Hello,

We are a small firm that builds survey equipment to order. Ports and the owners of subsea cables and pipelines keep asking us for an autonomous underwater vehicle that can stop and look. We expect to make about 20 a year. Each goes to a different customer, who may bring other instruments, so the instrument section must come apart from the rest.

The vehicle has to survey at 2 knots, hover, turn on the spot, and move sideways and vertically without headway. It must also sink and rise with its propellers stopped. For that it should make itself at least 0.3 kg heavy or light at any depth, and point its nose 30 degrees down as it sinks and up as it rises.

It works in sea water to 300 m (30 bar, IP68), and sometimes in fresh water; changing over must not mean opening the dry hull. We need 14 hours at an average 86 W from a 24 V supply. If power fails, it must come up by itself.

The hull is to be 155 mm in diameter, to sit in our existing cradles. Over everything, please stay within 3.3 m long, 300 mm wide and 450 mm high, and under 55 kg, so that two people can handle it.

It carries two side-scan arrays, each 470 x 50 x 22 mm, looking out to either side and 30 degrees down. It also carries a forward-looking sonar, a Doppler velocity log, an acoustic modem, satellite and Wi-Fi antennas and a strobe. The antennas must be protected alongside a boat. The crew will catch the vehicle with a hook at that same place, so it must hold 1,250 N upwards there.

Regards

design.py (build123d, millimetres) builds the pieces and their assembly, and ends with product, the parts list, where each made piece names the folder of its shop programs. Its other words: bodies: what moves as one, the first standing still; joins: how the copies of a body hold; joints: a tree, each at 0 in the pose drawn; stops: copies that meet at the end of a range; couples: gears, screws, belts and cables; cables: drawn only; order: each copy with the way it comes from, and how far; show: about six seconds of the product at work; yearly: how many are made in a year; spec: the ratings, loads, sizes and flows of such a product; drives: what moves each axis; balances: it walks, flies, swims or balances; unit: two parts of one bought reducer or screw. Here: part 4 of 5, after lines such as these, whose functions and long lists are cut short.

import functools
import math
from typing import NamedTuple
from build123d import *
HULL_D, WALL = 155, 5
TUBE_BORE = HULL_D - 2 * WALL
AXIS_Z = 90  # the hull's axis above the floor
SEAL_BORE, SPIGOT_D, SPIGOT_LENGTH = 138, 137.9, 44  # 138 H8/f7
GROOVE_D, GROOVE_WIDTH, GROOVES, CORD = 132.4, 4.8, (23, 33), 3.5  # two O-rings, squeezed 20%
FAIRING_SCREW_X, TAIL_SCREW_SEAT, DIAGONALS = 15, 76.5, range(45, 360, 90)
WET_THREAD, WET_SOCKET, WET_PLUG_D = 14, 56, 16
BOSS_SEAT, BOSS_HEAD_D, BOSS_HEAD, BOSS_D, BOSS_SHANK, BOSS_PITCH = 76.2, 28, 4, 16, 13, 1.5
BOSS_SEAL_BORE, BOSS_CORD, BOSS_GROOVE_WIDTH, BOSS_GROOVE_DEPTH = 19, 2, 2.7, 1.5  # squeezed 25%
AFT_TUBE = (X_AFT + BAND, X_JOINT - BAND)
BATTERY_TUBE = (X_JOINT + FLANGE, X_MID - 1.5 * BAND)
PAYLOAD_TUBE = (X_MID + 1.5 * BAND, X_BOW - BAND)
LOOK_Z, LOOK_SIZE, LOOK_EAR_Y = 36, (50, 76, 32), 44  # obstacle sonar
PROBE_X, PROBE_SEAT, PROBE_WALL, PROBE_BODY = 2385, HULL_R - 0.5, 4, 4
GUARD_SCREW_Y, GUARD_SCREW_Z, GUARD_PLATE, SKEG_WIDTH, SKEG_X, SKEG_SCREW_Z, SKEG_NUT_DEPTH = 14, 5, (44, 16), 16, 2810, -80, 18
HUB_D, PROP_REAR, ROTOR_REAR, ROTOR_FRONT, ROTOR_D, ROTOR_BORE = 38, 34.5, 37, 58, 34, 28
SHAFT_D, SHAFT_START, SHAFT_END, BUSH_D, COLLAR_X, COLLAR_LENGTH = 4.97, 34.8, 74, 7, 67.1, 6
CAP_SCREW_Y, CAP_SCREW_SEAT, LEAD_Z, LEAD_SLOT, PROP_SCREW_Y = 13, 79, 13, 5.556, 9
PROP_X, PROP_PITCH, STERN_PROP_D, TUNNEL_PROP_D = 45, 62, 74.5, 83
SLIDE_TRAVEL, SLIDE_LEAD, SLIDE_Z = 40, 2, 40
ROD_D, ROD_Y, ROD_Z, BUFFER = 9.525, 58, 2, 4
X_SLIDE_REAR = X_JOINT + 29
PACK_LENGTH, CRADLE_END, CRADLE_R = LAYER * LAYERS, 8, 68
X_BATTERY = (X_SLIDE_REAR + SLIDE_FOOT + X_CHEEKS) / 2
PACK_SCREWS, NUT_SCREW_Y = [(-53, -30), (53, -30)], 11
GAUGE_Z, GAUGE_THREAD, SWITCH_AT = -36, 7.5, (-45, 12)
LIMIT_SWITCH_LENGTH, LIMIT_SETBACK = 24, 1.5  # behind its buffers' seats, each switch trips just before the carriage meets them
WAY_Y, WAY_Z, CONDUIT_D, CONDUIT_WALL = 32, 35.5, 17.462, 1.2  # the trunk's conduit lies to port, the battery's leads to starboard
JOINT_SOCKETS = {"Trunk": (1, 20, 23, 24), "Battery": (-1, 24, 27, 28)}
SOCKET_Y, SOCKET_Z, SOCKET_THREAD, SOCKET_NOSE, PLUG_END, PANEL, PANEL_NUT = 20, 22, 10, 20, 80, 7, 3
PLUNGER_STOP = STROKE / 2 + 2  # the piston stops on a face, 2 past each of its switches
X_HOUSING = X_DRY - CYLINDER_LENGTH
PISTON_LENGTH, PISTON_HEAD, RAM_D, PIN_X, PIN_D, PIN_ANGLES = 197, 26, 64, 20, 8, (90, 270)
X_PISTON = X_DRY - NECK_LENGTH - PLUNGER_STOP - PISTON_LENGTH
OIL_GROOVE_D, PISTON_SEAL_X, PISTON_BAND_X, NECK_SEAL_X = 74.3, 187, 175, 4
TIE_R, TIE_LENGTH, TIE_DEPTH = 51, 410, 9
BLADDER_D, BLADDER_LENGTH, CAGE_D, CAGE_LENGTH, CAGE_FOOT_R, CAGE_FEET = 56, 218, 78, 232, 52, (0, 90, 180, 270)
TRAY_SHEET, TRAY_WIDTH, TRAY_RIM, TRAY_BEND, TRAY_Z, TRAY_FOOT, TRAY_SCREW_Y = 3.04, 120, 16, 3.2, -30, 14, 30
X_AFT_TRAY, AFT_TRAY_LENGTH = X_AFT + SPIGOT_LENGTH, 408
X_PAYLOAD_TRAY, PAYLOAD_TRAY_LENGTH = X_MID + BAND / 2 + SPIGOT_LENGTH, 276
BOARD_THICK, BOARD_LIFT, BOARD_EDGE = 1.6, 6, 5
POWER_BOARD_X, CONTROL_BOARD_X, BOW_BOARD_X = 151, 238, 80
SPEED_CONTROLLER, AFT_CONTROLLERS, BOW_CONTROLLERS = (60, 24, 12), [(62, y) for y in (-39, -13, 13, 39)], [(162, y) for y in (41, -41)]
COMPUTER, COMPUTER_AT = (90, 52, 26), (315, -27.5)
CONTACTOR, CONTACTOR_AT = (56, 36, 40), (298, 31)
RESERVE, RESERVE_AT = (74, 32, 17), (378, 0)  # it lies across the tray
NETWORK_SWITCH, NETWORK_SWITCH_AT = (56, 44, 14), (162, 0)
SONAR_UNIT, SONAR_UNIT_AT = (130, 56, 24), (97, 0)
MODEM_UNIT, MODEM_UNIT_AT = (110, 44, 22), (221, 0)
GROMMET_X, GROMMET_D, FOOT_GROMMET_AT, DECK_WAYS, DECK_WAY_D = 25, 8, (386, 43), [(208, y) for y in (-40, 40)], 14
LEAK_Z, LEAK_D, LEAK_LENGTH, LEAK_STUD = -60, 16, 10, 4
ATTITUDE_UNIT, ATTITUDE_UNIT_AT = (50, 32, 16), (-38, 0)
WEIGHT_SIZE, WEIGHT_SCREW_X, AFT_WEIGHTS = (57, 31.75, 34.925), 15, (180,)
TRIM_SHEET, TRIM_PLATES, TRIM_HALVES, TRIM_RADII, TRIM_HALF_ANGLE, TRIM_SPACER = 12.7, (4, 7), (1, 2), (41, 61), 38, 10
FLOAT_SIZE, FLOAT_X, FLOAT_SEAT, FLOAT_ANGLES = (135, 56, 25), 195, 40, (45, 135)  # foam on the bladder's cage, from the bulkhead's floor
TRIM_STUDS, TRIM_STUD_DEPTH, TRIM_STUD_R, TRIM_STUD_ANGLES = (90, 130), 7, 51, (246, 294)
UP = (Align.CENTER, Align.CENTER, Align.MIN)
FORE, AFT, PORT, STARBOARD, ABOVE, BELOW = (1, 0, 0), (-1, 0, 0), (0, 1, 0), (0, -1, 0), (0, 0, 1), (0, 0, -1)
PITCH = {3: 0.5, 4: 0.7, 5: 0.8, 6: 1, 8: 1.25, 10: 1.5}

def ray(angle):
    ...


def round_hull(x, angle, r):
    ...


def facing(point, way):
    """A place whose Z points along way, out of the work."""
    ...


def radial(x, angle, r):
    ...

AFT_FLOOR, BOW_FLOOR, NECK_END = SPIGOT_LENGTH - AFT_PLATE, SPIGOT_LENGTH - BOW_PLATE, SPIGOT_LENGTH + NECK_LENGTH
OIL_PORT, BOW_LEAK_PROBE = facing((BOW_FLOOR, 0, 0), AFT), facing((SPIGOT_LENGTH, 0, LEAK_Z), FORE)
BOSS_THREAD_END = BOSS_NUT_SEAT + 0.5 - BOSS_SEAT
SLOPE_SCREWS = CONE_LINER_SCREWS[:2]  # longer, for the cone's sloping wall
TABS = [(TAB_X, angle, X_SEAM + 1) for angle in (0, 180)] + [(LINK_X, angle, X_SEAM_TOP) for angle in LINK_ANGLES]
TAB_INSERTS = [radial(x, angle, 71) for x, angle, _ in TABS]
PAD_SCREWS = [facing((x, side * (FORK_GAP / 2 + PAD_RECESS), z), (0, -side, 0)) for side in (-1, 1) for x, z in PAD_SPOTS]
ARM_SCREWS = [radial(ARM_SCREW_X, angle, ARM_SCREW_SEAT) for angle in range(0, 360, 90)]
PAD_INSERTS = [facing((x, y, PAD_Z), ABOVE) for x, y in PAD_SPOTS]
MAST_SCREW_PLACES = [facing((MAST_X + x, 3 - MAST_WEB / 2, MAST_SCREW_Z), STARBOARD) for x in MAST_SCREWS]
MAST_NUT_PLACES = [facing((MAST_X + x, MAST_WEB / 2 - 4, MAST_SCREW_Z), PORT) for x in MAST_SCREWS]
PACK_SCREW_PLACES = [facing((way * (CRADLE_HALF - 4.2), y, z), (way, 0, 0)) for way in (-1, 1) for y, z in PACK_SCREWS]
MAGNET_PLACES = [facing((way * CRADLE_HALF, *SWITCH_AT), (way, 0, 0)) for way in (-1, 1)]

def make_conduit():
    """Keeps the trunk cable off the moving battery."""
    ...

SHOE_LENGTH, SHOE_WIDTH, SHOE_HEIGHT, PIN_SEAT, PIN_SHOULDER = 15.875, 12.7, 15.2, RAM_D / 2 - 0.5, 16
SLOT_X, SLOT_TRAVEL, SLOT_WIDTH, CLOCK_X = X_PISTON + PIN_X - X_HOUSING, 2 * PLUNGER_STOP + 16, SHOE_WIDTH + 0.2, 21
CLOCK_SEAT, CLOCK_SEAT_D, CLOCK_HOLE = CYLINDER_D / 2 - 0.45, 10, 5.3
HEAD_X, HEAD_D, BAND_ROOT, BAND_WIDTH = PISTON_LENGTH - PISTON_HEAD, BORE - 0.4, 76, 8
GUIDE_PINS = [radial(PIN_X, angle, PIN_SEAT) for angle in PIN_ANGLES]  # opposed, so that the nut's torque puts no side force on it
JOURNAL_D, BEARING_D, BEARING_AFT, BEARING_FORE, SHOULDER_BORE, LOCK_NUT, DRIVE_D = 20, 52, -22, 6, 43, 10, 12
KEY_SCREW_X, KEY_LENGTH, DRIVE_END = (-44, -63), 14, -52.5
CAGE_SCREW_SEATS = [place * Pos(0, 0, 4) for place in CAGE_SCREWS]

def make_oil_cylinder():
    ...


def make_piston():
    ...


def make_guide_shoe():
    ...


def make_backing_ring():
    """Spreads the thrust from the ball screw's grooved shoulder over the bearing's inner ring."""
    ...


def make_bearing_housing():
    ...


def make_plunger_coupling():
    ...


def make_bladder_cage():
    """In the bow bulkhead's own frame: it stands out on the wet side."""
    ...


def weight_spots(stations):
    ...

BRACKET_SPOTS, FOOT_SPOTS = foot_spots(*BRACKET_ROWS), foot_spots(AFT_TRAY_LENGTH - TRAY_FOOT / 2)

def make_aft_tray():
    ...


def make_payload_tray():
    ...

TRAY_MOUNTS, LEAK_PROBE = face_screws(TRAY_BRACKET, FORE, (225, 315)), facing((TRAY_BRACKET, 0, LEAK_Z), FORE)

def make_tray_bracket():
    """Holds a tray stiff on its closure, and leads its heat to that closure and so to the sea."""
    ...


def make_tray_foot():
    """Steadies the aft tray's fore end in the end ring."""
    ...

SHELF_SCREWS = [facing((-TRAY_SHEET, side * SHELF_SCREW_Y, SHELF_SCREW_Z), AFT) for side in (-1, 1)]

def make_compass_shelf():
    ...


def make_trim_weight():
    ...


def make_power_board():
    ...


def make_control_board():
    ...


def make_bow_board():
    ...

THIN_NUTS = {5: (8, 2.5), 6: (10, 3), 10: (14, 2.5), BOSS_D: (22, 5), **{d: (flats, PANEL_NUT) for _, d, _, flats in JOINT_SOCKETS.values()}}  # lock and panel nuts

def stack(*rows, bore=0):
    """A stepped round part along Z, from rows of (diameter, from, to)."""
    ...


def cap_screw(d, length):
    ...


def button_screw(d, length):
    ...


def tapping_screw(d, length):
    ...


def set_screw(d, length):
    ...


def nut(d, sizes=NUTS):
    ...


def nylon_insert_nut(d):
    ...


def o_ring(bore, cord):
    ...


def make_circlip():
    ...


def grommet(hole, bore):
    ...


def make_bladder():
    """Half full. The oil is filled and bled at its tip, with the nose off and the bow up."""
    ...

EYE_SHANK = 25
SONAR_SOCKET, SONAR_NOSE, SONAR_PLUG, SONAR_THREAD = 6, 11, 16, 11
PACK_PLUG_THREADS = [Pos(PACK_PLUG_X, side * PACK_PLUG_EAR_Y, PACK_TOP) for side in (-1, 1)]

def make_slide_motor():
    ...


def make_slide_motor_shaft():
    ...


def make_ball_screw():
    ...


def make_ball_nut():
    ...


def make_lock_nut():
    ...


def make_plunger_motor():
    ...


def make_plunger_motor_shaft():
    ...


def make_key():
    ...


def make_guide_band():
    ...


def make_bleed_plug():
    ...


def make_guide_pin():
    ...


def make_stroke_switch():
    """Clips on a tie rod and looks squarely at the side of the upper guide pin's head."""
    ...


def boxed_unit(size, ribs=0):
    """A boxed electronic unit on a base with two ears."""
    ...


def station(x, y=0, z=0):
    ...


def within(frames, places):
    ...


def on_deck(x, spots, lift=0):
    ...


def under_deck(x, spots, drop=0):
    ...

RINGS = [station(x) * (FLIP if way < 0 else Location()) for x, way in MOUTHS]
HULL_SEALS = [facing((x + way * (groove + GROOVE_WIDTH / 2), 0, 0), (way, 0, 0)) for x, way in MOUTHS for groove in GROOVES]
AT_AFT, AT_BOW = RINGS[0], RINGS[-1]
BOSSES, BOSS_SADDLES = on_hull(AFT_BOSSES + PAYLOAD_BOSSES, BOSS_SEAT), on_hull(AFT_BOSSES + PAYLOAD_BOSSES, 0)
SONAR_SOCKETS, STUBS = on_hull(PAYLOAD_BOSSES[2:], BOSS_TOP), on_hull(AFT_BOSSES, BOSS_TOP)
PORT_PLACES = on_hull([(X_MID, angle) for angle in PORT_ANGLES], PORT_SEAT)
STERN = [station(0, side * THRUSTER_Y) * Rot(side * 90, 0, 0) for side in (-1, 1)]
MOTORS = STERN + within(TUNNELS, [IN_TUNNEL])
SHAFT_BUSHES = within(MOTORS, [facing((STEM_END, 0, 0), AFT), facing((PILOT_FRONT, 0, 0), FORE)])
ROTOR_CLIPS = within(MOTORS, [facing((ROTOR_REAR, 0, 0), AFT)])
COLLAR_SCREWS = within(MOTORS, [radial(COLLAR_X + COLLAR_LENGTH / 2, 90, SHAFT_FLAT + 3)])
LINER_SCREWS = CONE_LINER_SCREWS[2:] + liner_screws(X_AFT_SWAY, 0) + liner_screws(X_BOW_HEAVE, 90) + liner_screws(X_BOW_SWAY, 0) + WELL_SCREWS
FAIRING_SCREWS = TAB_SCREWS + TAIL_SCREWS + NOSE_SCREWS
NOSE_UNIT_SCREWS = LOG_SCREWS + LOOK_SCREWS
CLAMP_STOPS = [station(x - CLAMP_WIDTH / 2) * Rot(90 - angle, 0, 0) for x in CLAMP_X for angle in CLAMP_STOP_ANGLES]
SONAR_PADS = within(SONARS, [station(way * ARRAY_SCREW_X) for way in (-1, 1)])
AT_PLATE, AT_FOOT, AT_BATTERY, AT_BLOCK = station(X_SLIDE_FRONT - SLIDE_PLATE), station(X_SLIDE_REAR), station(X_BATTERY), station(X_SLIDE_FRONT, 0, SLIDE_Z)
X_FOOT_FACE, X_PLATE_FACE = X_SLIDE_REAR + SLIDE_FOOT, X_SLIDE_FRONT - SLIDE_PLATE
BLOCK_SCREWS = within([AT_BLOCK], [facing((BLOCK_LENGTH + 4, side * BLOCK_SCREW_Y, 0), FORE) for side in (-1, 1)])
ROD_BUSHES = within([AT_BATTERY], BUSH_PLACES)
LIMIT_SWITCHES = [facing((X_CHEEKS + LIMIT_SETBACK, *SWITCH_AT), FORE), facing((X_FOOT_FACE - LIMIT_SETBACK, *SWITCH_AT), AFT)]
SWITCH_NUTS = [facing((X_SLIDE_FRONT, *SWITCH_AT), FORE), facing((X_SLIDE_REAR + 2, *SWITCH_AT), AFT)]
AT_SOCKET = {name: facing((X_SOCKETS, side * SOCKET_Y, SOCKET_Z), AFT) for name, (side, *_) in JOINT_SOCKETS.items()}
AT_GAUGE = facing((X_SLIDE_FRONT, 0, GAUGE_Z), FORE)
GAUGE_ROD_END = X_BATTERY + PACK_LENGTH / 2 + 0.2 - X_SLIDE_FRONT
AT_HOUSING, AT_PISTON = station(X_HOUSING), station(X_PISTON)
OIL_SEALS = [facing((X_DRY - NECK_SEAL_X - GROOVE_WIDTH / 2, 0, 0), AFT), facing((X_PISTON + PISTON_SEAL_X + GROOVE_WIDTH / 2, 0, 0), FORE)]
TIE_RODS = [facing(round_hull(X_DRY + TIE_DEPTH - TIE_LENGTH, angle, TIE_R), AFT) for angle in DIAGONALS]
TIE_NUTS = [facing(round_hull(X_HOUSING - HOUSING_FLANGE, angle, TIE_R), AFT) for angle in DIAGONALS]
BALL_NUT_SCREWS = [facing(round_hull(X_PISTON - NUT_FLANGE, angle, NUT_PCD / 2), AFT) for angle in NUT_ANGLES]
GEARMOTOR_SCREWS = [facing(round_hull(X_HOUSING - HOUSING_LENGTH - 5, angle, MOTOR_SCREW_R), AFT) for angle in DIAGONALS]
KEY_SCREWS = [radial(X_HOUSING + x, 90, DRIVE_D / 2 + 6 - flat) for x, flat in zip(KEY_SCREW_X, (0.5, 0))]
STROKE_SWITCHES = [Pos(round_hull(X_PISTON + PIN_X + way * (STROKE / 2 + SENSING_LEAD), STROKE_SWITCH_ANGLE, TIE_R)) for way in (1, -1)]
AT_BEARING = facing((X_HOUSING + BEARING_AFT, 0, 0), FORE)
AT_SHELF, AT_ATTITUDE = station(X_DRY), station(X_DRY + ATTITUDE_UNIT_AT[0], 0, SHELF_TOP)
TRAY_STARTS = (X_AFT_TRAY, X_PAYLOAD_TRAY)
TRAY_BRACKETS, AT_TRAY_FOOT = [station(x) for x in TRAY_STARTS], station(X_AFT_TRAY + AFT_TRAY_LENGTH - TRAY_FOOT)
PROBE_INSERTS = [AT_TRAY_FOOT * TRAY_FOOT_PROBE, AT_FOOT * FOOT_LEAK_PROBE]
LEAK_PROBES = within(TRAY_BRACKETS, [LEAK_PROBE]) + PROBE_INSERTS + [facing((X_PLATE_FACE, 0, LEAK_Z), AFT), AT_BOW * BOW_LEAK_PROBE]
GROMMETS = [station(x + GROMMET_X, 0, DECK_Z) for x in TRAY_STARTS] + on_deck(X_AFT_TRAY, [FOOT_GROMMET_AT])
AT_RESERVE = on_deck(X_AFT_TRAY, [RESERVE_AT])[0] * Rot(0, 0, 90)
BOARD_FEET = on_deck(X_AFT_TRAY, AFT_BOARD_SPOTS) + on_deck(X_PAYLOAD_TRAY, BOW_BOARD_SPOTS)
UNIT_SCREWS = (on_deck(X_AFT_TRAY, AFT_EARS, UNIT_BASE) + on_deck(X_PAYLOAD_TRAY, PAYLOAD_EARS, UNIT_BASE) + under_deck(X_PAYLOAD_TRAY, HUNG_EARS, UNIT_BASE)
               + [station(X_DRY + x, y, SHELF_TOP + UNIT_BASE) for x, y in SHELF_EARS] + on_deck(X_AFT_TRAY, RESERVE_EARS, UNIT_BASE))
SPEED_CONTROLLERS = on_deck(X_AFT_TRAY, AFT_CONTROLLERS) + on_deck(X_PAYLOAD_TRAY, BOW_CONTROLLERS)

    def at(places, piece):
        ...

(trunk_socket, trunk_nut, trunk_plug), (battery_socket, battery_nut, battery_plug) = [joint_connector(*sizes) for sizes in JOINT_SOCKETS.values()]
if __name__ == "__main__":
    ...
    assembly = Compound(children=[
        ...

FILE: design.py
        *at([AT_BLOCK], make_slide_motor()),  # Slide motor
        *at([AT_BLOCK], make_slide_motor_shaft()),  # Slide motor shaft
        *at(BLOCK_SCREWS, cap_screw(4, 45)),  # Block screw
        *at([AT_GAUGE], stack((10, -GAUGE_THREAD, 0), (13, 0, 108), bore=4.1)),  # Position gauge
        *at([facing((X_PLATE_FACE, 0, GAUGE_Z), AFT)], nut(10, THIN_NUTS)),  # Gauge nut
        *at([AT_GAUGE], stack((4, GAUGE_ROD_END, GAUGE_ROD_END + 120))),  # Gauge rod
        *at(LIMIT_SWITCHES, stack((5, 0, LIMIT_SWITCH_LENGTH))),  # Limit switch
        *at(SWITCH_NUTS, nut(5, THIN_NUTS)),  # Switch nut
        *at([facing((X_FOOT_FACE, *SWITCH_AT), FORE)], stack((6, -7, 0), bore=5)),  # Switch insert
        *at([AT_SOCKET["Trunk"]], trunk_socket),  # Trunk socket
        *at([AT_SOCKET["Trunk"] * Pos(0, 0, -PANEL)], trunk_nut),  # Trunk nut
        *at([AT_SOCKET["Trunk"]], trunk_plug),  # Trunk plug
        *at([AT_SOCKET["Battery"]], battery_socket),  # Battery socket
        *at([AT_SOCKET["Battery"] * Pos(0, 0, -PANEL)], battery_nut),  # Battery nut
        *at([AT_SOCKET["Battery"]], battery_plug),  # Battery plug
        *at([station(X_SLIDE_REAR, WAY_Y, WAY_Z)], make_conduit()),  # Conduit

        *at([AT_HOUSING], make_oil_cylinder()),  # Oil cylinder
        *at([AT_PISTON], make_piston()),  # Piston
        *at(OIL_SEALS, o_ring(74, CORD)),  # Oil O-ring
        *at([facing((X_PISTON + PISTON_BAND_X, 0, 0), FORE)], make_guide_band()),  # Guide band
        *at(within([AT_PISTON], GUIDE_PINS), make_guide_pin()),  # Guide pin
        *at([AT_PISTON * pin * Pos(0, 0, PIN_SHOULDER - SHOE_HEIGHT - 0.1) for pin in GUIDE_PINS], make_guide_shoe()),  # Guide shoe
        *at([AT_PISTON], make_ball_nut()),  # Ball nut
        *at(BALL_NUT_SCREWS, cap_screw(6, 20)),  # Ball nut screw
        *at([AT_HOUSING], make_ball_screw()),  # Ball screw
        *at([AT_HOUSING], make_bearing_housing()),  # Bearing housing
        *at([AT_HOUSING * radial(CLOCK_X, 90, CLOCK_SEAT)], cap_screw(5, 10)),  # Cylinder screw
        *at([AT_HOUSING], make_backing_ring()),  # Backing ring
        *at([AT_BEARING], stack((BEARING_D, 0, BEARING_FORE - BEARING_AFT), bore=35.1)),  # Screw bearing outer
        *at([AT_BEARING], stack((34.5, 0, BEARING_FORE - BEARING_AFT), bore=JOURNAL_D)),  # Screw bearing inner
        *at([facing((X_HOUSING + BEARING_FORE, 0, 0), FORE)], make_circlip()),  # Bearing circlip
        *at([facing((X_HOUSING + BEARING_AFT, 0, 0), AFT)], make_lock_nut()),  # Lock nut
        *at([AT_HOUSING], make_plunger_coupling()),  # Plunger coupling
        *at([station(X_HOUSING + x, 5.5) for x in KEY_SCREW_X], make_key()),  # Key
        *at(KEY_SCREWS, set_screw(4, 6)),  # Plunger set screw
        *at([AT_HOUSING], make_plunger_motor()),  # Plunger motor
        *at([AT_HOUSING], make_plunger_motor_shaft()),  # Plunger motor shaft
        *at(GEARMOTOR_SCREWS, cap_screw(4, 12)),  # Gearmotor screw
        *at(TIE_RODS, stack((6, -TIE_LENGTH, 0))),  # Tie rod
        *at(TIE_NUTS, nylon_insert_nut(6)),  # Tie nut
        *at(STROKE_SWITCHES, make_stroke_switch()),  # Stroke switch
        *at([AT_BOW * OIL_PORT], make_bladder()),  # Bladder
        *at([AT_BOW * OIL_PORT * Pos(0, 0, BLADDER_LENGTH)], make_bleed_plug()),  # Bleed plug
        *at([AT_BOW], make_bladder_cage()),  # Bladder cage
        *at(within([AT_BOW], CAGE_SCREW_SEATS), cap_screw(4, 10)),  # Cage screw

        *at([AT_BOW * radial(BOW_FLOOR - FLOAT_X, angle, FLOAT_SEAT) for angle in FLOAT_ANGLES], Box(*FLOAT_SIZE, align=UP)),  # Float

        *at([station(X_AFT_TRAY)], make_aft_tray()),  # Aft tray
        *at([station(X_PAYLOAD_TRAY)], make_payload_tray()),  # Payload tray
        *at(TRAY_BRACKETS, make_tray_bracket()),  # Tray bracket
        *at(within(TRAY_BRACKETS, TRAY_MOUNTS), cap_screw(4, 25)),  # Tray mount screw
        *at([place for x in TRAY_STARTS for place in on_deck(x, BRACKET_SPOTS)], button_screw(4, 10)),  # Bracket screw
        *at([AT_TRAY_FOOT], make_tray_foot()),  # Tray foot
        *at(on_deck(X_AFT_TRAY, FOOT_SPOTS), tapping_screw(3.5, 13)),  # Tray screw
        *at(GROMMETS, grommet(GROMMET_D, 3)),  # Grommet
        *at(on_deck(X_PAYLOAD_TRAY, DECK_WAYS), grommet(DECK_WAY_D, 10)),  # Deck grommet
        *at(LEAK_PROBES, stack((4, -LEAK_STUD, 0), (LEAK_D, 0, LEAK_LENGTH))),  # Leak probe
        *at(PROBE_INSERTS, stack((5, -6, 0), bore=4)),  # Probe insert
        *at([station(X_AFT_TRAY + x, 0, TRAY_Z - WEIGHT_SIZE[2] / 2) for x in AFT_WEIGHTS], make_trim_weight()),  # Trim weight
        *at(on_deck(X_AFT_TRAY, weight_spots(AFT_WEIGHTS)), button_screw(5, 12)),  # Weight screw
        *at(on_deck(X_AFT_TRAY, [(POWER_BOARD_X, 0)], BOARD_LIFT), make_power_board()),  # Power board
        *at(on_deck(X_AFT_TRAY, [(CONTROL_BOARD_X, 0)], BOARD_LIFT), make_control_board()),  # Control board
        *at(on_deck(X_PAYLOAD_TRAY, [(BOW_BOARD_X, 0)], BOARD_LIFT), make_bow_board()),  # Bow board
        *at(BOARD_FEET, stack((6, 0, BOARD_LIFT), bore=3.2)),  # Board spacer
        *at(within(BOARD_FEET, [Pos(0, 0, BOARD_LIFT + BOARD_THICK)]), cap_screw(3, 12)),  # Board screw
        *at(SPEED_CONTROLLERS, boxed_unit(SPEED_CONTROLLER, 4)),  # Speed controller
        *at(on_deck(X_AFT_TRAY, [COMPUTER_AT]), boxed_unit(COMPUTER, 8)),  # Computer
        *at(on_deck(X_PAYLOAD_TRAY, [NETWORK_SWITCH_AT]), boxed_unit(NETWORK_SWITCH)),  # Network switch
        *at(on_deck(X_AFT_TRAY, [CONTACTOR_AT]), boxed_unit(CONTACTOR)),  # Contactor
        *at([AT_RESERVE], boxed_unit(RESERVE)),  # Reserve pack
        *at(under_deck(X_PAYLOAD_TRAY, [SONAR_UNIT_AT]), boxed_unit(SONAR_UNIT, 6)),  # Sonar unit
        *at(under_deck(X_PAYLOAD_TRAY, [MODEM_UNIT_AT]), boxed_unit(MODEM_UNIT)),  # Modem unit
        *at([AT_SHELF], make_compass_shelf()),  # Compass shelf
        *at(within([AT_SHELF], SHELF_SCREWS), button_screw(4, 10)),  # Shelf screw
        *at([AT_ATTITUDE], boxed_unit(ATTITUDE_UNIT)),  # Attitude unit
        *at(UNIT_SCREWS, cap_screw(3, 6)),  # Unit screw
    ])


# ================================================================ the product
def world(point):
    return [round(v, 3) for v in Vector(point) + Vector(0, 0, AXIS_Z)]


def heading(place, way=ABOVE):
    return [round(v, 6) for v in (place * Pos(way)).position - place.position]


def copies(name, *numbers):
    return [f"{name}-{n}" for n in numbers]


def span(first, last):
    return range(first, last + 1)


def made(folder, material, finish, **more):
    return {"folder": folder, "material": material, "finish": finish, **more}


def unit(name, grams, finish="black plastic", material="PA6-GF30", **more):
    return {"bought": name, "grams": grams, "finish": finish, "material": material, **more}


def stainless(name):
    return {"bought": name, "material": "stainless steel 316", "finish": "stainless steel"}


def thread(d, start, end, male=True, pitch=None):
    return {"male": male, "d": d, "pitch": pitch or PITCH[d], "from": list(start), "to": list(end)}


def stud(d, length, pitch=None):
    return [thread(d, (0, 0, 0), (0, 0, -length), pitch=pitch)]


def stud_holes(x, depth, d, r, angles):
    return [thread(d, round_hull(x, angle, r), round_hull(x + depth, angle, r), False) for angle in angles]


def lock_thread(d, start, end, male=True):
    return [thread(d, (0, 0, start), (0, 0, end), male, 1)]


def carbon_tube(span, grams):
    return unit(f"filament-wound carbon-epoxy pressure tube {HULL_D} x {TUBE_BORE} H9 x {span[1] - span[0]:.0f}, hoop modulus 85 GPa, glass veil inside and out, "
                "ends faced, ported and painted, proof 45 bar outside", grams, WHITE, "carbon-epoxy laminate")


def wet_connector(name, poles):
    nose = (12, WET_SOCKET, WET_SOCKET + 10)
    return {f"{name} socket": unit(f"long-bodied underwater bulkhead socket M10 with face seal, {poles}, 60 bar", 28, ANODISED, ALU, threads=stud(10, WET_THREAD) + lock_thread(*nose)),
            f"{name} plug": unit(f"underwater cable plug with lock ring, {poles}, 60 bar", 12, "black rubber", threads=lock_thread(*nose, False))}


def panel_connector(name, poles, grams):
    _, d, nose_d, _ = JOINT_SOCKETS[name]
    return {f"{name} socket": unit(f"keyed panel socket M{nose_d}, {poles}", grams, threads=stud(d, SOCKET_THREAD, 1.5) + lock_thread(nose_d, 6, SOCKET_NOSE)),
            f"{name} nut": unit(f"panel nut M{d}x1.5", 5, "nickel", "brass C360", threads=[thread(d, (0, 0, 0), (0, 0, PANEL_NUT), False, 1.5)]),
            f"{name} plug": unit(f"keyed cable plug M{nose_d} with lock ring, {poles}", 1.5 * grams, threads=lock_thread(nose_d, 6, SOCKET_NOSE, False))}


ALU, SHEET_ALU, STEEL, MILD_STEEL, NYLON = "aluminium 6061-T6", "aluminium 5052-H32", "stainless steel 316", "mild steel S235", "PA12"
WHITE, BLACK, ANODISED = "#f4f6f5 paint", "black plastic", "#17191c anodised aluminium"
ANTENNA_UNIT, STROBE_UNIT = "potted GNSS and Wi-Fi antenna on an M10 stem with face seal", "potted LED strobe 9 to 30 V 1 W on an M10 stem with face seal"
SLIDE_GEARMOTOR, PLUNGER_GEARMOTOR = "DC gear motor 26 mm 24 V 10 W, planetary 27:1, with encoder", "DC gear motor 42 mm 24 V 50 W, planetary 488:1, with encoder and holding brake"
THRUSTER_MOTOR = "frameless brushless outrunner motor 2713, 24 V 350 W, potted for flooded running"
LEAD_SET, BALL_SET = "lead screw Tr10x2 with flange nut, end machined", "ball screw 25x5 with four-circuit flange nut, C 17 kN, C0 48 kN, end machined"
SCREW_BEARING = "two-way axial angular contact ball bearing ZKLN2052-2RS, 20x52x28, C 26 kN, C0 47 kN"
GAUGE_UNIT = "panel-mounted linear potentiometer 10 kohm, 90 mm stroke"

pieces = {
    # At 300 m the sea presses with 30 bar. A tube of any length buckles at 2 E (t / D)^3 = 63 bar, and its wall carries 46 MPa.
    "Battery tube": carbon_tube(BATTERY_TUBE, 1610),
    "Aft tube": carbon_tube(AFT_TUBE, 1650),
    "Payload tube": carbon_tube(PAYLOAD_TUBE, 3140),
    "End ring": made("end_ring", ALU, ANODISED),
    "Bow ring": made("bow_ring", ALU, WHITE),
    "Spigot ring": made("spigot_ring", ALU, ANODISED),
    "Hull coupling": made("hull_coupling", ALU, ANODISED),
    "Aft bulkhead": made("aft_bulkhead", ALU, ANODISED, threads=stud_holes(AFT_FLOOR, TRIM_STUD_DEPTH + 1.5, 5, TRIM_STUD_R, TRIM_STUD_ANGLES)),
    "Bow bulkhead": made("bow_bulkhead", ALU, ANODISED, threads=stud_holes(BOW_FLOOR, TRIM_STUD_DEPTH + 1.5, 5, TRIM_STUD_R, TRIM_STUD_ANGLES)
                         + stud_holes(SPIGOT_LENGTH, -TIE_DEPTH - 2, 6, TIE_R, DIAGONALS)),
    "Hull boss": made("hull_boss", STEEL, "stainless steel", threads=[thread(BOSS_D, (-BOSS_SHANK, 0, 0), (BOSS_THREAD_END, 0, 0), pitch=BOSS_PITCH)]),
    "Boss saddle": made("boss_saddle", NYLON, "grey plastic"),
    "Tail cone": made("tail_cone", NYLON, WHITE),
    "Tail barrel": made("tail_barrel", NYLON, WHITE),
    "Nose": made("nose", NYLON, WHITE),
    "Nose guard": made("nose_guard", STEEL, "black paint"),
    "Guard plate": made("guard_plate", STEEL, "stainless steel"),
    "Eye plate": made("eye_plate", STEEL, "stainless steel"),
    "Drop well": made("drop_well", NYLON, BLACK),
    "Drop weight": made("drop_weight", MILD_STEEL, "zinc steel"),
    "Cone liner": made("cone_liner", NYLON, BLACK),
    "Tunnel liner": made("tunnel_liner", NYLON, BLACK),
    "Duct": made("duct", NYLON, BLACK),
    "Duct spider": made("duct_spider", NYLON, BLACK),
    "Motor base": made("motor_base", ALU, ANODISED),
    "Propeller shaft": made("propeller_shaft", STEEL, "stainless steel"),
    "Right propeller": made("right_propeller", NYLON, BLACK),
    "Left propeller": made("left_propeller", NYLON, BLACK),
    "Tunnel propeller": made("tunnel_propeller", NYLON, BLACK),
    "Motor cap": made("motor_cap", NYLON, BLACK),
    "Upper clamp": made("upper_clamp", ALU, ANODISED),
    "Lower clamp": made("lower_clamp", ALU, ANODISED),
    "Clamp liner": made("clamp_liner", "rubber EPDM", "black rubber"),
    "Hoop": made("hoop", ALU, ANODISED),
    "Hoop spacer": made("hoop_spacer", ALU, ANODISED),
    "Clamp stay": made("clamp_stay", NYLON, BLACK),
    "Clamp stop": made("clamp_stop", NYLON, BLACK),
    "Mast": made("mast", NYLON, "#cfe6c0 paint"),
    "Modem plinth": made("modem_plinth", NYLON, WHITE),
    "Switch pad": made("switch_pad", NYLON, WHITE),
    "Sonar carrier": made("sonar_carrier", NYLON, BLACK),
    "Sonar pad": made("sonar_pad", NYLON, BLACK),
    "Slide plate": made("slide_plate", ALU, "aluminium"),
    "Guide rod": made("guide_rod", STEEL, "stainless steel"),
    "Slide foot": made("slide_foot", NYLON, "grey plastic"),
    "Battery cradle": made("battery_cradle", NYLON, "grey plastic"),
    "Slide block": made("slide_block", ALU, "aluminium"),
    "Slide coupling": made("slide_coupling", STEEL, "stainless steel"),
    "Conduit": made("conduit", "phenolic laminate", "brown plastic"),
    "Oil cylinder": made("oil_cylinder", ALU, "aluminium"),
    "Piston": made("piston", ALU, "aluminium"),
    "Guide shoe": made("guide_shoe", "acetal (POM)", "white plastic"),
    "Bearing housing": made("bearing_housing", ALU, "aluminium"),
    "Backing ring": made("backing_ring", "alloy steel 42CrMo4", "steel"),
    "Plunger coupling": made("plunger_coupling", STEEL, "stainless steel"),
    "Bladder cage": made("bladder_cage", NYLON, "grey plastic"),
    "Aft tray": made("aft_tray", SHEET_ALU, "aluminium"),
    "Payload tray": made("payload_tray", SHEET_ALU, "aluminium"),
    "Tray bracket": made("tray_bracket", ALU, "aluminium"),
    "Compass shelf": made("compass_shelf", SHEET_ALU, "aluminium"),
    "Tray foot": made("tray_foot", NYLON, "grey plastic"),
    "Trim weight": made("trim_weight", "brass C360", "brass"),
    "Trim plate": made("trim_plate", STEEL, "stainless steel"),
    "Half trim plate": made("half_trim_plate", STEEL, "stainless steel"),
    "Power board": made("power_board", "FR4", "green"),
    "Control board": made("control_board", "FR4", "green"),
    "Bow board": made("bow_board", "FR4", "green"),

    "Stator": unit(THRUSTER_MOTOR, 48, "copper", "copper"),
    "Rotor": unit(THRUSTER_MOTOR, 46, "dark grey paint", "stainless steel 420",
                  threads=[thread(3, (ROTOR_REAR, way * PROP_SCREW_Y, 0), (ROTOR_REAR + 3, way * PROP_SCREW_Y, 0), False) for way in (-1, 1)]),
    "Shaft bush": unit("flanged polymer plain bearing 5x7x7 for use under water, bore E10 once pressed in", 0.3, "#d8d2b8 plastic", "acetal (POM)"),
    "Shaft collar": unit("shaft collar DIN 705 A5", 2.6, "stainless steel", STEEL, threads=[thread(3, (COLLAR_X + COLLAR_LENGTH / 2, 0, 5), (COLLAR_X + COLLAR_LENGTH / 2, 0, 2.5), False)]),
    **wet_connector("Thruster", "3 x 20 A"),
    **wet_connector("Instrument", "8 x 3 A"),
    "Sonar socket": unit("low underwater bulkhead socket M10 with face seal, 4 poles, 60 bar", 8, ANODISED, ALU, threads=stud(10, SONAR_THREAD) + lock_thread(10, SONAR_SOCKET, SONAR_NOSE)),
    "Sonar plug": unit("right-angle underwater cable plug with lock ring, 4 poles, 60 bar", 5, "black rubber", threads=lock_thread(10, SONAR_SOCKET, SONAR_NOSE, False)),
    **panel_connector("Trunk", "hybrid: 5 x 30 A, 4 x 8 A, 4 shielded for Ethernet", 40),
    **panel_connector("Battery", "2 x 100 A, 4 x 15 A", 44),
    "Charging socket": unit("charging socket M10 with face seal and pressure cap, 29.4 V 10 A", 40, "stainless steel", STEEL, threads=stud(10, WET_THREAD)),
    "Depth sensor": unit("pressure sensor 50 bar M10 with face seal, 5 V", 12, "#a8241c anodised aluminium", ALU, threads=stud(10, WET_THREAD)),
    "Bleed plug": unit("blanking plug M10 with face seal", 6, "#a8241c anodised aluminium", ALU, threads=stud(10, 14)),
    "Relief valve": unit("pressure relief valve M10 with face seal and vacuum port", 45, "stainless steel", STEEL, threads=stud(10, WET_THREAD)),
    "Anode": unit("zinc anode 16 x 19", 25, "zinc", "zinc"),
    "Band anode": unit("zinc button anode 19 x 8", 13, "zinc", "zinc"),
    "Nose eye": unit(f"collared eye bolt M8x{EYE_SHANK}, painted", 42, "#b8322c paint", STEEL, threads=stud(8, EYE_SHANK)),
    "Boss nut": unit("lock nut M16x1.5, 22 across flats", 7, "nickel", "brass C360", threads=[thread(BOSS_D, (0, 0, 0), (0, 0, THIN_NUTS[BOSS_D][1]), False, BOSS_PITCH)]),
    "Drop magnet": unit("potted electric holding magnet 32 x 22 for 60 bar, 24 V 2 W, 150 N, with a shim against remanence", 105, "stainless steel", "stainless steel 430",
                        threads=[thread(5, (0, 0, 0), (0, 0, -10), False)]),
    "Float": unit("rigid PVC buoyancy foam block 135x56x25, 250 kg/m3, for 300 m", 47, "yellow plastic", "PVC"),
    "Trim spacer": unit("nylon spacer 5.3x10x10", 0.6, "white plastic", "PA6"),
    "Velocity log": unit("Doppler velocity log 1 MHz, 24 V 4 W", 170, ANODISED, ALU),
    "Obstacle sonar": unit("forward-looking sonar 24 V 8 W", 260),
    "Temperature probe": unit("rear-mounted water temperature probe M6", 6, "white plastic", STEEL, threads=[thread(6, (0, 0, 5), (0, 0, -PROBE_WALL))]),
    "Antenna stem": unit(ANTENNA_UNIT, 66, "stainless steel", STEEL, threads=stud(10, 9)),
    "Antenna": unit(ANTENNA_UNIT, 26),
    "Antenna cap": unit(ANTENNA_UNIT, 2, "#a9cfc4 plastic", "PC"),
    "Strobe stem": unit(STROBE_UNIT, 85, "stainless steel", STEEL, threads=stud(10, 9)),
    "Strobe": unit(STROBE_UNIT, 10),
    "Strobe lens": unit(STROBE_UNIT, 6, "clear", "PC"),
    "Hull switch": unit("magnetic on-off switch M10 with face seal, 30 V 0.5 A", 22, threads=stud(10, 9)),
    "Modem head": unit("acoustic modem transducer 18-34 kHz, M10 stem with face seal", 260, "black rubber", threads=stud(10, 9)),
    "Sonar array": unit("side-scan transducer array 680 kHz, 470 mm", 820, "black rubber"),
    "Battery pack": unit("lithium-ion pack 7S14P 18650 of 3.5 Ah cells, 24 V 1235 Wh, with thermistor, protection board that reports its current by RS-485, "
                         "and a shrouded socket whose outlets are fused at 100 A and 15 A", 5600, "#2f6fb8 plastic",
                         threads=[thread(4, (way * PACK_LENGTH / 2, y, z), (way * (PACK_LENGTH / 2 - 9), y, z), False) for way in (-1, 1) for y, z in PACK_SCREWS]
                         + [thread(3, place.position, place.position - (0, 0, 7), False) for place in PACK_PLUG_THREADS]),
    "Pack plug": unit("keyed right-angle battery plug with screw lock, 2 x 100 A, 4 x 15 A", 40, "#d8a81c plastic"),
    "Reserve pack": unit("primary lithium pack 4 x CR2, 12 V 0.8 Ah, with PTC protection and keyed plug", 65, "#2f6fb8 plastic"),
    "Buffer": unit("rubber buffer ring 9.5x17x4", 0.8, "black rubber", "rubber NBR"),
    "Rod bush": unit("flanged nylon plain bearing 3/8 x 15/32 x 5/16 inch", 0.4, "#d8d2b8 plastic", "PA6"),
    "Limit magnet": unit("neodymium disc magnet 6 x 3", 0.6, "nickel", "steel C45"),
    "Lead screw": unit(LEAD_SET, 74, "stainless steel", STEEL),
    "Lead nut": unit(LEAD_SET, 25, "bronze", "phosphor bronze", threads=[thread(3, (0, side * NUT_SCREW_Y, 0), (-5, side * NUT_SCREW_Y, 0), False) for side in (-1, 1)]),
    "Slide motor": unit(SLIDE_GEARMOTOR, 170, "steel", "steel C45"),
    "Slide motor shaft": unit(SLIDE_GEARMOTOR, 5, "steel", "steel C45"),
    "Position gauge": unit(GAUGE_UNIT, 35, ANODISED, ALU, threads=stud(10, GAUGE_THREAD, 0.75)),
    "Gauge nut": unit("panel nut M10x0.75", 1.5, "nickel", "brass C360", threads=[thread(10, (0, 0, 0), (0, 0, 2.5), False, 0.75)]),
    "Gauge rod": unit(GAUGE_UNIT, 12, "stainless steel", STEEL, threads=[thread(4, (0, 0, GAUGE_ROD_END + 8), (0, 0, GAUGE_ROD_END), pitch=-0.7)]),
    "Limit switch": unit("Hall limit switch M5, operates at 30 mT, 5 V", 4, "stainless steel", STEEL, threads=[thread(5, (0, 0, LIMIT_SWITCH_LENGTH), (0, 0, 0))]),
    "Guide band": unit("PTFE piston guide band 80x76x8, split", 8, "#8a6a48 plastic", "PTFE", flexible=True),
    "Guide pin": unit("shoulder screw ISO 7379 8 x 16, M6, class 12.9", 14, "blackened steel", "alloy steel 42CrMo4", threads=stud(6, 11)),
    "Ball screw": unit(BALL_SET, 830, "steel", "bearing steel 100Cr6", threads=[thread(JOURNAL_D, (BEARING_AFT + 1, 0, 0), (BEARING_AFT - LOCK_NUT - 2, 0, 0), pitch=1)]),
    "Ball nut": unit(BALL_SET, 370, "steel", "bearing steel 100Cr6"),
    "Screw bearing outer": unit(SCREW_BEARING, 200, "steel", "bearing steel 100Cr6"),
    "Screw bearing inner": unit(SCREW_BEARING, 110, "steel", "bearing steel 100Cr6"),
    "Bearing circlip": unit("circlip DIN 472 52x2", 9, "blackened steel", "spring steel", flexible=True),
    "Lock nut": unit("precision lock nut M20x1 with locking pins", 36, "blackened steel", "alloy steel 42CrMo4", threads=lock_thread(JOURNAL_D, 0, LOCK_NUT, False)),
    "Key": unit("parallel key DIN 6885 B 4x4x14", 2, "steel", "steel C45"),
    "Plunger motor": unit(PLUNGER_GEARMOTOR, 950, "steel", "steel C45"),
    "Plunger motor shaft": unit(PLUNGER_GEARMOTOR, 32, "steel", "steel C45"),
    "Stroke switch": unit("inductive limit switch with tie-rod clip, range 2 mm, 5 V", 8),
    "Tie rod": unit(f"threaded rod M6x{TIE_LENGTH}, cold-worked stainless steel A4-70", 74, "stainless steel", STEEL, threads=stud(6, TIE_LENGTH)),
    "Bladder": unit("reinforced oil bladder 0.8 litre with M10 neck, face seal and filling port, with its oil", 760, "black rubber", "rubber NBR",
                    threads=stud(10, 12) + [thread(10, (0, 0, BLADDER_LENGTH), (0, 0, BLADDER_LENGTH - 16), False)]),
    "Leak probe": unit("leak probe M4, 5 V", 3, "yellow plastic", threads=stud(4, LEAK_STUD)),
    "Grommet": unit("cable grommet 3x8", 0.3, "black rubber", "rubber NBR"),
    "Deck grommet": unit("cable grommet 10x14", 0.7, "black rubber", "rubber NBR"),
    "Board spacer": unit("nylon spacer 3.2x6x6", 0.2, "white plastic", "PA6"),
    "Speed controller": unit("reversible sensorless brushless speed controller 24 V 30 A", 35, "#2456a8 anodised aluminium", ALU),
    "Computer": unit("fanless mission computer with GNSS and Wi-Fi, 12 V 8 W", 210, ANODISED, ALU),
    "Network switch": unit("Ethernet switch, 5 ports, 5 V 1 W", 35),
    "Contactor": unit("DC contactor 24 V 100 A", 120),
    "Sonar unit": unit("side-scan sonar processor 24 V 6 W", 280, ANODISED, ALU),
    "Modem unit": unit("acoustic modem electronics 24 V 8 W", 170, "aluminium", ALU),
    "Attitude unit": unit("inertial attitude and heading unit 5 V 0.5 W", 45, "#d86a1c anodised aluminium", ALU),
    "Hull O-ring": {"bought": "ORING 132x3.5", "material": "rubber NBR"},
    "Boss O-ring": {"bought": f"ORING {BOSS_SEAL_BORE}x{BOSS_CORD}", "material": "rubber NBR"},
    "Oil O-ring": {"bought": "ORING 74x3.5", "material": "rubber NBR"},
    "Tab insert": {"bought": "INSERT M4x6"},
    "Pad insert": {"bought": "INSERT M3x4"},
    "Switch insert": {"bought": "INSERT M5x7"},
    "Probe insert": {"bought": "INSERT M4x6"},
    **{name: {"bought": "BEARING 626"} for name in ("Slide bearing outer", "Slide bearing inner")},
    **{name: stainless(size) for name, size in {
        "Ring screw": "ISO10642 M4x14", "Anode screw": "ISO4762 M4x25", "Liner screw": "TAPPING 3.5x9.5", "Fairing screw": "ISO7380 M4x12",
        "Nose screw": "TAPPING 3.5x13", "Duct screw": "TAPPING 2.2x9.5", "Pad screw": "ISO7380 M3x12", "Collar screw": "ISO4026 M3x3",
        "Propeller screw": "ISO7380 M3x6", "Cap screw": "ISO4762 M3x20", "Clamp bolt": "ISO4762 M5x30", "Hoop screw": "ISO7380 M5x16",
        "Stay screw": "ISO4762 M4x30", "Mast screw": "ISO4762 M3x10", "Mast nut": "ISO4032 M3", "Array screw": "ISO4762 M5x30",
        "Plate screw": "ISO7380 M4x12", "Rod screw": "ISO10642 M4x12", "Foot screw": "ISO10642 M4x12", "Pack screw": "ISO4762 M4x12",
        "Lead nut screw": "ISO4762 M3x10", "Slide set screw": "ISO4026 M3x4", "Block screw": "ISO4762 M4x45", "Ball nut screw": "ISO4762 M6x20",
        "Plunger set screw": "ISO4026 M4x6", "Gearmotor screw": "ISO4762 M4x12", "Tie nut": "ISO7040 M6",
        "Cage screw": "ISO4762 M4x10", "Tray mount screw": "ISO4762 M4x25", "Tray screw": "TAPPING 3.5x13", "Weight screw": "ISO7380 M5x12",
        "Board screw": "ISO4762 M3x12", "Unit screw": "ISO4762 M3x6", "Probe nut": "ISO4035 M6", "Trim nut": "ISO7040 M5", "Trim stud": f"ROD M5x{TRIM_STUDS[1]}",
        "Short trim stud": f"ROD M5x{TRIM_STUDS[0]}", "Guard screw": "ISO7380 M5x30", "Skeg nut": "ISO4032 M5", "Array nut": "ISO4032 M5",
        "Clamp nut": "ISO7040 M5", "Magnet screw": "ISO7380 M5x12", "Pack plug screw": "ISO4762 M3x8",
        "Rotor clip": "DIN6799 3.2", "Switch nut": "ISO4035 M5", "Cylinder screw": "ISO4762 M5x10", "Long liner screw": "TAPPING 3.5x13",
        "Index pin": "ISO2338 3x28", "Spigot pin": "ISO2338 3x8", "Bond screw": "ISO7380 M4x8", "Band anode screw": "ISO10642 M4x14",
        "Bracket screw": "ISO7380 M4x10", "Shelf screw": "ISO7380 M4x10"}.items()},
}

THRUSTERS = ["starboard propeller", "port propeller", "aft heave propeller", "aft sway propeller", "bow heave propeller", "bow sway propeller"]
PROPELLERS = ["Right propeller-1", "Left propeller-1", *copies("Tunnel propeller", 1, 2, 3, 4)]
bodies = {
    "hull": ["Battery tube-1"],
    **{name: [f"Rotor-{k}", f"Propeller shaft-{k}", f"Rotor clip-{k}", f"Shaft collar-{k}", f"Collar screw-{k}", PROPELLERS[k - 1], *copies("Propeller screw", 2 * k - 1, 2 * k)]
       for k, name in enumerate(THRUSTERS, 1)},
    "battery": ["Battery cradle-1", "Battery pack-1", "Lead nut-1", "Gauge rod-1", *copies("Pack screw", 1, 2, 3, 4), *copies("Rod bush", 1, 2, 3, 4),
                *copies("Limit magnet", 1, 2), *copies("Lead nut screw", 1, 2), "Pack plug-1", *copies("Pack plug screw", 1, 2)],
    "slide screw": ["Lead screw-1", "Slide coupling-1", "Slide motor shaft-1", *copies("Slide bearing inner", 1, 2), *copies("Slide set screw", 1, 2)],
    "plunger": ["Piston-1", "Oil O-ring-2", "Guide band-1", "Ball nut-1", *copies("Guide pin", 1, 2), *copies("Guide shoe", 1, 2), *copies("Ball nut screw", *span(1, 6))],
    "plunger screw": ["Ball screw-1", "Backing ring-1", "Screw bearing inner-1", "Lock nut-1", "Plunger coupling-1", "Plunger motor shaft-1",
                      *copies("Key", 1, 2), *copies("Plunger set screw", 1, 2)],
}

joins = [
    *[[ring, tube, "glue"] for ring, tube in (("End ring-1", "Aft tube-1"), ("End ring-2", "Aft tube-1"), ("Spigot ring-1", "Battery tube-1"),
                                              ("End ring-3", "Battery tube-1"), ("End ring-4", "Payload tube-1"), ("Bow ring-1", "Payload tube-1"))],
    *[[f"Index pin-{k}", ring, "glue"] for k, ring in enumerate([*copies("End ring", 1, 2, 3, 4), "Bow ring-1"], 1)], ["Spigot pin-1", "Spigot ring-1", "glue"],
    # Epoxy in its hole seals the cut laminate, and keeps a boss from turning.
    *[[boss, "Aft tube-1", "glue"] for boss in copies("Hull boss", 1, 2, 3)],
    *[[boss, "Payload tube-1", "glue"] for boss in copies("Hull boss", 4, 5, 6, 7)],
    *[[pad, "Payload tube-1", "glue"] for pad in copies("Sonar pad", 1, 2, 3, 4)],
    *[[stop, "Aft tube-1", "glue"] for stop in copies("Clamp stop", 1, 2, 3, 4)],
    ["Drop weight-1", "Drop magnet-1", "magnet"],
    *[[f"Stator-{k}", f"Motor base-{k}", "glue"] for k in span(1, 6)],
    *[[f"Propeller shaft-{k}", f"Rotor-{k}", "press"] for k in span(1, 6)],
    *[[f"Shaft bush-{k}", f"Motor base-{(k + 1) // 2}", "press"] for k in span(1, 12)],
    # The knurled inserts are melted into the nylon, not pressed cold
    ["Switch insert-1", "Slide foot-1", "press"], ["Probe insert-1", "Tray foot-1", "press"], ["Probe insert-2", "Slide foot-1", "press"],
    *[[f"Pad insert-{k}", f"Duct-{(k + 3) // 4}", "press"] for k in span(1, 8)],
    *[[insert, "Tail barrel-1", "press"] for insert in copies("Tab insert", *span(1, len(TABS)))],
    *[[f"Clamp liner-{2 * k - 1 + half}", f"{name}-{k}", "glue"] for k in (1, 2) for half, name in enumerate(("Upper clamp", "Lower clamp"))],
    ["Mast-1", "Aft tube-1", "glue"], ["Modem plinth-1", "Payload tube-1", "glue"], ["Switch pad-1", "Payload tube-1", "glue"], ["Conduit-1", "Slide foot-1", "glue"],
    *[[copy, "Battery cradle-1", "glue"] for copy in copies("Rod bush", 1, 2, 3, 4) + copies("Limit magnet", 1, 2)],
    *[[block, "Bladder cage-1", "glue"] for block in copies("Float", 1, 2)],
    *[[f"Buffer-{k}", f"Guide rod-{2 - k % 2}", "press"] for k in span(1, 4)],
    *[[switch, "Tie rod-1", "clamp"] for switch in copies("Stroke switch", 1, 2)],
]

joints = [
    *[{"name": name, "type": "hinge", "on": "hull", "moves": name, "at": world((motor * Pos(PROP_X, 0, 0)).position), "axis": heading(motor, FORE)}
      for name, motor in zip(THRUSTERS, MOTORS)],
    {"name": "battery slide", "type": "slide", "on": "hull", "moves": "battery", "at": world((X_BATTERY, 0, ROD_Z)), "axis": FORE, "range": [-SLIDE_TRAVEL, SLIDE_TRAVEL]},
    {"name": "slide screw", "type": "hinge", "on": "hull", "moves": "slide screw", "at": world(AT_BLOCK.position), "axis": FORE},
    {"name": "buoyancy plunger", "type": "slide", "on": "hull", "moves": "plunger", "at": world((X_PISTON + HEAD_X, 0, 0)), "axis": FORE, "range": [-PLUNGER_STOP, PLUNGER_STOP]},
    {"name": "plunger screw", "type": "hinge", "on": "hull", "moves": "plunger screw", "at": world(AT_HOUSING.position), "axis": FORE},
]

drives = [
    # Direct drive: 0.5 N m at 3,500 rpm.
    *[{"joint": name, "by": [f"Stator-{k}", f"Rotor-{k}"], "rated": 0.5, "peak": 0.7, "speed": 21000} for k, name in enumerate(THRUSTERS, 1)],
    # 0.3 N m at 120 rpm on a lead of 2, at 25% efficiency; the screw locks itself.
    {"joint": "battery slide", "by": ["Slide motor-1", "Slide motor shaft-1"], "rated": 230, "peak": 450, "speed": 4},
    # 15 N m at 9.5 rpm on a lead of 5, at 90% efficiency; the bridge's current limit sets the peak.
    # The sea pushes with 7.5 kN at 150 m and 15.1 kN at 300 m; 0.8 mm/s is 4 mL/s. At the peak, nut and bearing have a static safety of 2.5.
    {"joint": "buoyancy plunger", "by": ["Plunger motor-1", "Plunger motor shaft-1"], "rated": 16900, "peak": 18500, "speed": 0.8, "brake": True},
]


def put(names, way=None, travel=30):
    names = [names] if isinstance(names, str) else names
    return {"put": names, "from": list(way), "travel": travel} if way else {"put": names}


def drive_in(name, places, numbers=None, travel=30):
    """Copies that come in along their own axis; those that come the same way share a step."""
    ways = {}
    for n in numbers or span(1, len(places)):
        ways.setdefault(tuple(heading(places[n - 1])), []).append(f"{name}-{n}")
    return [put(names, way, travel) for way, names in ways.items()]


def group(name, *steps):
    return {"group": name, "steps": list(steps)}


def seals(*numbers):
    return drive_in("Hull O-ring", HULL_SEALS, numbers)


def motor_steps(k):
    front, rear, pair = heading(MOTORS[k - 1], FORE), heading(MOTORS[k - 1], AFT), (2 * k - 1, 2 * k)
    return [group(f"rotor {k}", put(f"Rotor-{k}"), put(f"Propeller shaft-{k}", front, 40), put(f"Rotor clip-{k}", heading(ROTOR_CLIPS[k - 1], AFT), 12)),
            group(f"motor {k}", put(f"Motor base-{k}"), *drive_in("Shaft bush", SHAFT_BUSHES, pair), put(f"Stator-{k}", rear), put(f"@rotor {k}", rear, 45),
                  put(f"Shaft collar-{k}", front), *drive_in("Collar screw", COLLAR_SCREWS, [k]), put(PROPELLERS[k - 1], rear), put(copies("Propeller screw", *pair), rear))]


def mount_steps(k, seat):
    front, rear = heading(MOTORS[k - 1], FORE), heading(MOTORS[k - 1], AFT)
    return [put(seat), put(f"@motor {k}", rear, 110), put(f"Motor cap-{k}", front, 70), put(copies("Cap screw", 2 * k - 1, 2 * k), front, 70)]


def duct_steps(k):
    four = span(4 * k - 3, 4 * k)
    return [put(f"Duct-{k}", AFT, 50), *drive_in("Duct screw", within(STERN, ARM_SCREWS), four), *drive_in("Pad insert", within(STERN, PAD_INSERTS), four)]


def pad_screw_steps(k):
    way = Vector(heading(PAD_SCREWS[4 * k - 1]))
    return [{"put": [f"Pad screw-{n}"], "path": [list(way * 14), [-60, 0, 0]]} for n in span(4 * k - 3, 4 * k)]


def pinned_ring(ring, k):
    return group(f"ring {k}", put(ring), put(f"Index pin-{k}", heading(RINGS[k - 1], AFT)))


def boss_steps(*numbers):
    """Each goes in from outside with its O-ring; its saddle and nut come through the tube's mouth."""
    steps = []
    for k in numbers:
        out, inward = heading(BOSSES[k - 1]), heading(BOSSES[k - 1], BELOW)
        steps += [group(f"boss {k}", put(f"Hull boss-{k}"), put(f"Boss O-ring-{k}", inward)), put(f"@boss {k}", out),
                  *[{"put": [f"{name}-{k}"], "path": [list(Vector(inward) * 40), [-360, 0, 0]]} for name in ("Boss saddle", "Boss nut")]]
    return steps

def trim_steps(k, studs, way):
    pair = (2 * k - 1, 2 * k)
    return [put(copies(studs, 1, 2), way, 70), put(copies("Trim spacer", *pair), way, 130),
            *[put(f"{name}-{n}", way, 130) for name, counts in (("Trim plate", TRIM_PLATES), ("Half trim plate", TRIM_HALVES))
              for n in span(sum(counts[:k - 1]) + 1, sum(counts[:k]))], put(copies("Trim nut", *pair), way, 60)]


order = [
    *[step for k in span(1, 6) for step in motor_steps(k)],
    *[group(f"thruster {k}", *mount_steps(k, f"Duct spider-{k}"), *duct_steps(k)) for k in (1, 2)],
    *[group(f"thruster {k}", *mount_steps(k, liner_copy)) for k, liner_copy in enumerate(["Cone liner-1", *copies("Tunnel liner", 1, 2, 3)], 3)],
    # Every lead is threaded with its plug on: those of the stern thrusters before the cone's liner goes in.
    group("cone", put("Tail cone-1"), put("@thruster 1", AFT, 130), *pad_screw_steps(1), put("@thruster 2", AFT, 130), *pad_screw_steps(2),
          put("@thruster 3", FORE, 150), *drive_in("Liner screw", LINER_SCREWS, span(1, 6)), *drive_in("Long liner screw", SLOPE_SCREWS)),
    group("drop well", put("Drop well-1"), put("Drop magnet-1", BELOW, 95), put("Magnet screw-1", ABOVE)),
    group("tail", put("Tail barrel-1"), *drive_in("Tab insert", TAB_INSERTS), put("@thruster 4", FORE, 230), *drive_in("Liner screw", LINER_SCREWS, span(7, 14)),
          put("@drop well", FORE, 110), *drive_in("Liner screw", LINER_SCREWS, (31, 32)), put("@cone", AFT, 90), *drive_in("Fairing screw", FAIRING_SCREWS, span(1, 6))),
    # The two tapped plates go in through the obstacle sonar's window.
    group("nose", put("Nose-1"), put("@thruster 6", AFT, 480), *drive_in("Liner screw", LINER_SCREWS, span(23, 30)), put("@thruster 5", AFT, 380),
          *drive_in("Liner screw", LINER_SCREWS, span(15, 22)), {"put": ["Eye plate-1"], "path": [[-32, 0, 0], [0, 0, -28], [80, 0, 0]]}, put("Nose eye-1", ABOVE),
          {"put": ["Guard plate-1"], "path": [[-6, 0, 0], [0, 0, LOOK_Z - GUARD_SCREW_Z], [50, 0, 0]]}, put("Skeg nut-1", PORT), put("Nose guard-1", FORE),
          put(copies("Guard screw", 1, 2, 3), FORE, 40), put("Velocity log-1", BELOW, 40), put("Obstacle sonar-1", FORE, 60), *drive_in("Nose screw", NOSE_UNIT_SCREWS),
          {"put": ["Temperature probe-1"], "path": [[0, 0, -30], [-50, 0, 0]]}, put("Probe nut-1", ABOVE)),

    *[pinned_ring(ring, k) for k, ring in enumerate([*copies("End ring", 1, 2, 3, 4), "Bow ring-1"], 1)],
    group("spigot ring", put("Spigot ring-1"), put("Spigot pin-1", FORE, 45)),
    group("aft tube", put("Aft tube-1"), *boss_steps(1, 2, 3), put("@ring 1", AFT, 45), put("@ring 2", FORE, 45), *drive_in("Clamp stop", CLAMP_STOPS), put("Mast-1", ABOVE),
          *[put([f"Antenna stem-{k}", f"Antenna-{k}", f"Antenna cap-{k}"], ABOVE, 95) for k in (1, 2)], put(["Strobe stem-1", "Strobe-1", "Strobe lens-1"], ABOVE, 95),
          *drive_in("Mast nut", MAST_NUT_PLACES), *drive_in("Mast screw", MAST_SCREW_PLACES)),
    *[group(f"sonar pad {k}", put(f"Sonar pad-{k}"), put(f"Array nut-{k}", heading(pad, BELOW))) for k, pad in enumerate(SONAR_PADS, 1)],
    group("payload tube", put("Payload tube-1"), *boss_steps(4, 5, 6, 7), put("@ring 4", AFT, 45), put("@ring 5", FORE, 45),
          *[put(f"@sonar pad {k}", heading(pad)) for k, pad in enumerate(SONAR_PADS, 1)],
          *drive_in("Sonar socket", SONAR_SOCKETS), put("Switch pad-1", ABOVE), put("Hull switch-1", ABOVE), put("Modem plinth-1", ABOVE, 40), put("Modem head-1", ABOVE)),

    group("aft tray", put("Aft tray-1"), put(copies("Grommet", 1, 3), ABOVE), put("Trim weight-1", BELOW), put(copies("Weight screw", 1, 2), ABOVE), put(copies("Board spacer", *span(1, 8)), ABOVE),
          put(["Power board-1", "Control board-1"], ABOVE), put(copies("Board screw", *span(1, 8)), ABOVE),
          put([*copies("Speed controller", 1, 2, 3, 4), "Computer-1", "Contactor-1", "Reserve pack-1"], ABOVE), put(copies("Unit screw", *span(1, 12), 25, 26), ABOVE),
          put("Tray foot-1", BELOW), put(copies("Tray screw", 1, 2), ABOVE), put("Probe insert-1", AFT), put("Leak probe-3", AFT)),
    group("aft closure", put("Aft bulkhead-1"), *seals(1), *seals(2), put("Depth sensor-1", AFT, 80), put("Anode-1", AFT, 70), put("Anode screw-1", AFT, 90),
          put([*copies("Thruster socket", 1, 2, 3, 4), "Instrument socket-4"], AFT, 80), put("Tray bracket-1", FORE), put(copies("Tray mount screw", 1, 2), FORE), put("Leak probe-1", FORE),
          put("@aft tray", ABOVE, 40), put(copies("Bracket screw", 1, 2, 3, 4), ABOVE)),

    group("slide drive", put("Slide block-1"), *[put([f"Slide bearing outer-{k}", f"Slide bearing inner-{k}"], AFT) for k in (2, 1)], put("Lead screw-1", AFT),
          put("Slide coupling-1", FORE), put("Slide set screw-1", ABOVE), put(["Slide motor-1", "Slide motor shaft-1"], FORE), put("Slide set screw-2", ABOVE)),
    group("slide frame", put("Slide plate-1"), put(copies("Guide rod", 1, 2), AFT), put(copies("Rod screw", 1, 2), FORE), put("@slide drive", FORE, 130),
          put(copies("Block screw", 1, 2), FORE, 50), put(["Position gauge-1", "Gauge rod-1"], FORE, 70), put("Gauge nut-1", AFT, 70), put("Limit switch-1", FORE), put("Switch nut-1", FORE),
          put("Leak probe-5", AFT), put(copies("Buffer", 1, 2), AFT, 390)),
    group("slide foot", put("Slide foot-1"), put("Switch insert-1", FORE), put("Limit switch-2", AFT), put("Switch nut-2", AFT),
          put("Probe insert-2", FORE), put("Leak probe-4", FORE), put("Conduit-1", FORE),
          *[step for name in JOINT_SOCKETS for step in (put(f"{name} nut-1", FORE), put(f"{name} socket-1", AFT))]),
    group("carriage", put("Battery cradle-1"), *drive_in("Rod bush", ROD_BUSHES), *drive_in("Limit magnet", MAGNET_PLACES),
          {"put": ["Lead nut-1"], "path": [[-10, 0, 0], [0, 0, 50]]}, put(copies("Lead nut screw", 1, 2), FORE)),
    group("payload tray", put("Payload tray-1"), put(["Grommet-2", *copies("Deck grommet", 1, 2)], ABOVE), put(copies("Board spacer", *span(9, 12)), ABOVE), put("Bow board-1", ABOVE),
          put(copies("Board screw", *span(9, 12)), ABOVE), put([*copies("Speed controller", 5, 6), "Network switch-1"], ABOVE), put(copies("Unit screw", *span(13, 18)), ABOVE),
          put(["Sonar unit-1", "Modem unit-1"], BELOW), put(copies("Unit screw", *span(19, 22)), BELOW)),
    group("midship", put("Hull coupling-1"), *seals(5), *seals(6), *seals(7), *seals(8), put("Relief valve-1", heading(PORT_PLACES[0])), put("Charging socket-1", heading(PORT_PLACES[1])),
          put("Band anode-1", BELOW), put("Band anode screw-1", BELOW),
          put("@slide frame", AFT, 120), put(copies("Plate screw", 1, 2, 3, 4), AFT), put("@carriage", AFT, 340), put(copies("Buffer", 3, 4), AFT),
          put("@slide foot", AFT, 410), put(copies("Foot screw", 1, 2), AFT),
          put("Tray bracket-2", FORE), put(copies("Tray mount screw", 3, 4), FORE), put("Leak probe-2", FORE), put("@payload tray", FORE, 40), put(copies("Bracket screw", 5, 6, 7, 8), ABOVE),
          put("Battery pack-1", BELOW, 110), *drive_in("Pack screw", PACK_SCREW_PLACES, travel=20), put("Pack plug-1", ABOVE, 40), put(copies("Pack plug screw", 1, 2), ABOVE)),

    group("plunger", put("Piston-1"), put("Guide band-1", FORE), put("Oil O-ring-2", FORE), put(["Ball screw-1", "Ball nut-1"], AFT, 130), put(copies("Ball nut screw", *span(1, 6)), AFT)),
    group("cylinder", put("Oil cylinder-1"), put("@plunger", FORE, 440), *[put(f"{name}-{k}", ray(angle), 40) for k, angle in enumerate(PIN_ANGLES, 1) for name in ("Guide shoe", "Guide pin")]),
    group("screw bearing", put("Bearing housing-1"), put(["Screw bearing outer-1", "Screw bearing inner-1"], FORE, 60), put("Bearing circlip-1", FORE)),
    group("gearmotor", put(["Plunger motor-1", "Plunger motor shaft-1"]), put("Key-2", PORT)),
    group("bow closure", put("Bow bulkhead-1"), *seals(9), *seals(10), put("Oil O-ring-1", AFT), put(copies("Thruster socket", 5, 6) + copies("Instrument socket", 1, 2, 3), FORE, 80),
          put("@cylinder", AFT), put(copies("Tie rod", 1, 2, 3, 4), AFT), put("Stroke switch-1", AFT, 230), put("Stroke switch-2", AFT, 100), put("Backing ring-1", AFT, 70),
          put("@screw bearing", AFT, 90), put("Cylinder screw-1", ABOVE), put(copies("Tie nut", 1, 2, 3, 4), AFT),
          put("Lock nut-1", AFT, 60), {"put": ["Key-1"], "path": [[0, 4, 0], [-50, 0, 0]]}, put("Plunger coupling-1", AFT, 50), put("Plunger set screw-1", ABOVE),
          put("@gearmotor", AFT), put(copies("Gearmotor screw", 1, 2, 3, 4), AFT), put("Plunger set screw-2", ABOVE),
          put("Compass shelf-1", ABOVE), put(copies("Shelf screw", 1, 2), AFT), put("Attitude unit-1", ABOVE), put(copies("Unit screw", 23, 24), ABOVE),
          put("Leak probe-6", AFT), put("Anode-2", FORE, 70), put("Anode screw-2", FORE, 90),
          put("Bladder-1", FORE, 80), put("Bleed plug-1", FORE), put("Bladder cage-1", FORE, 240), put(copies("Cage screw", 1, 2, 3, 4), FORE, 70)),
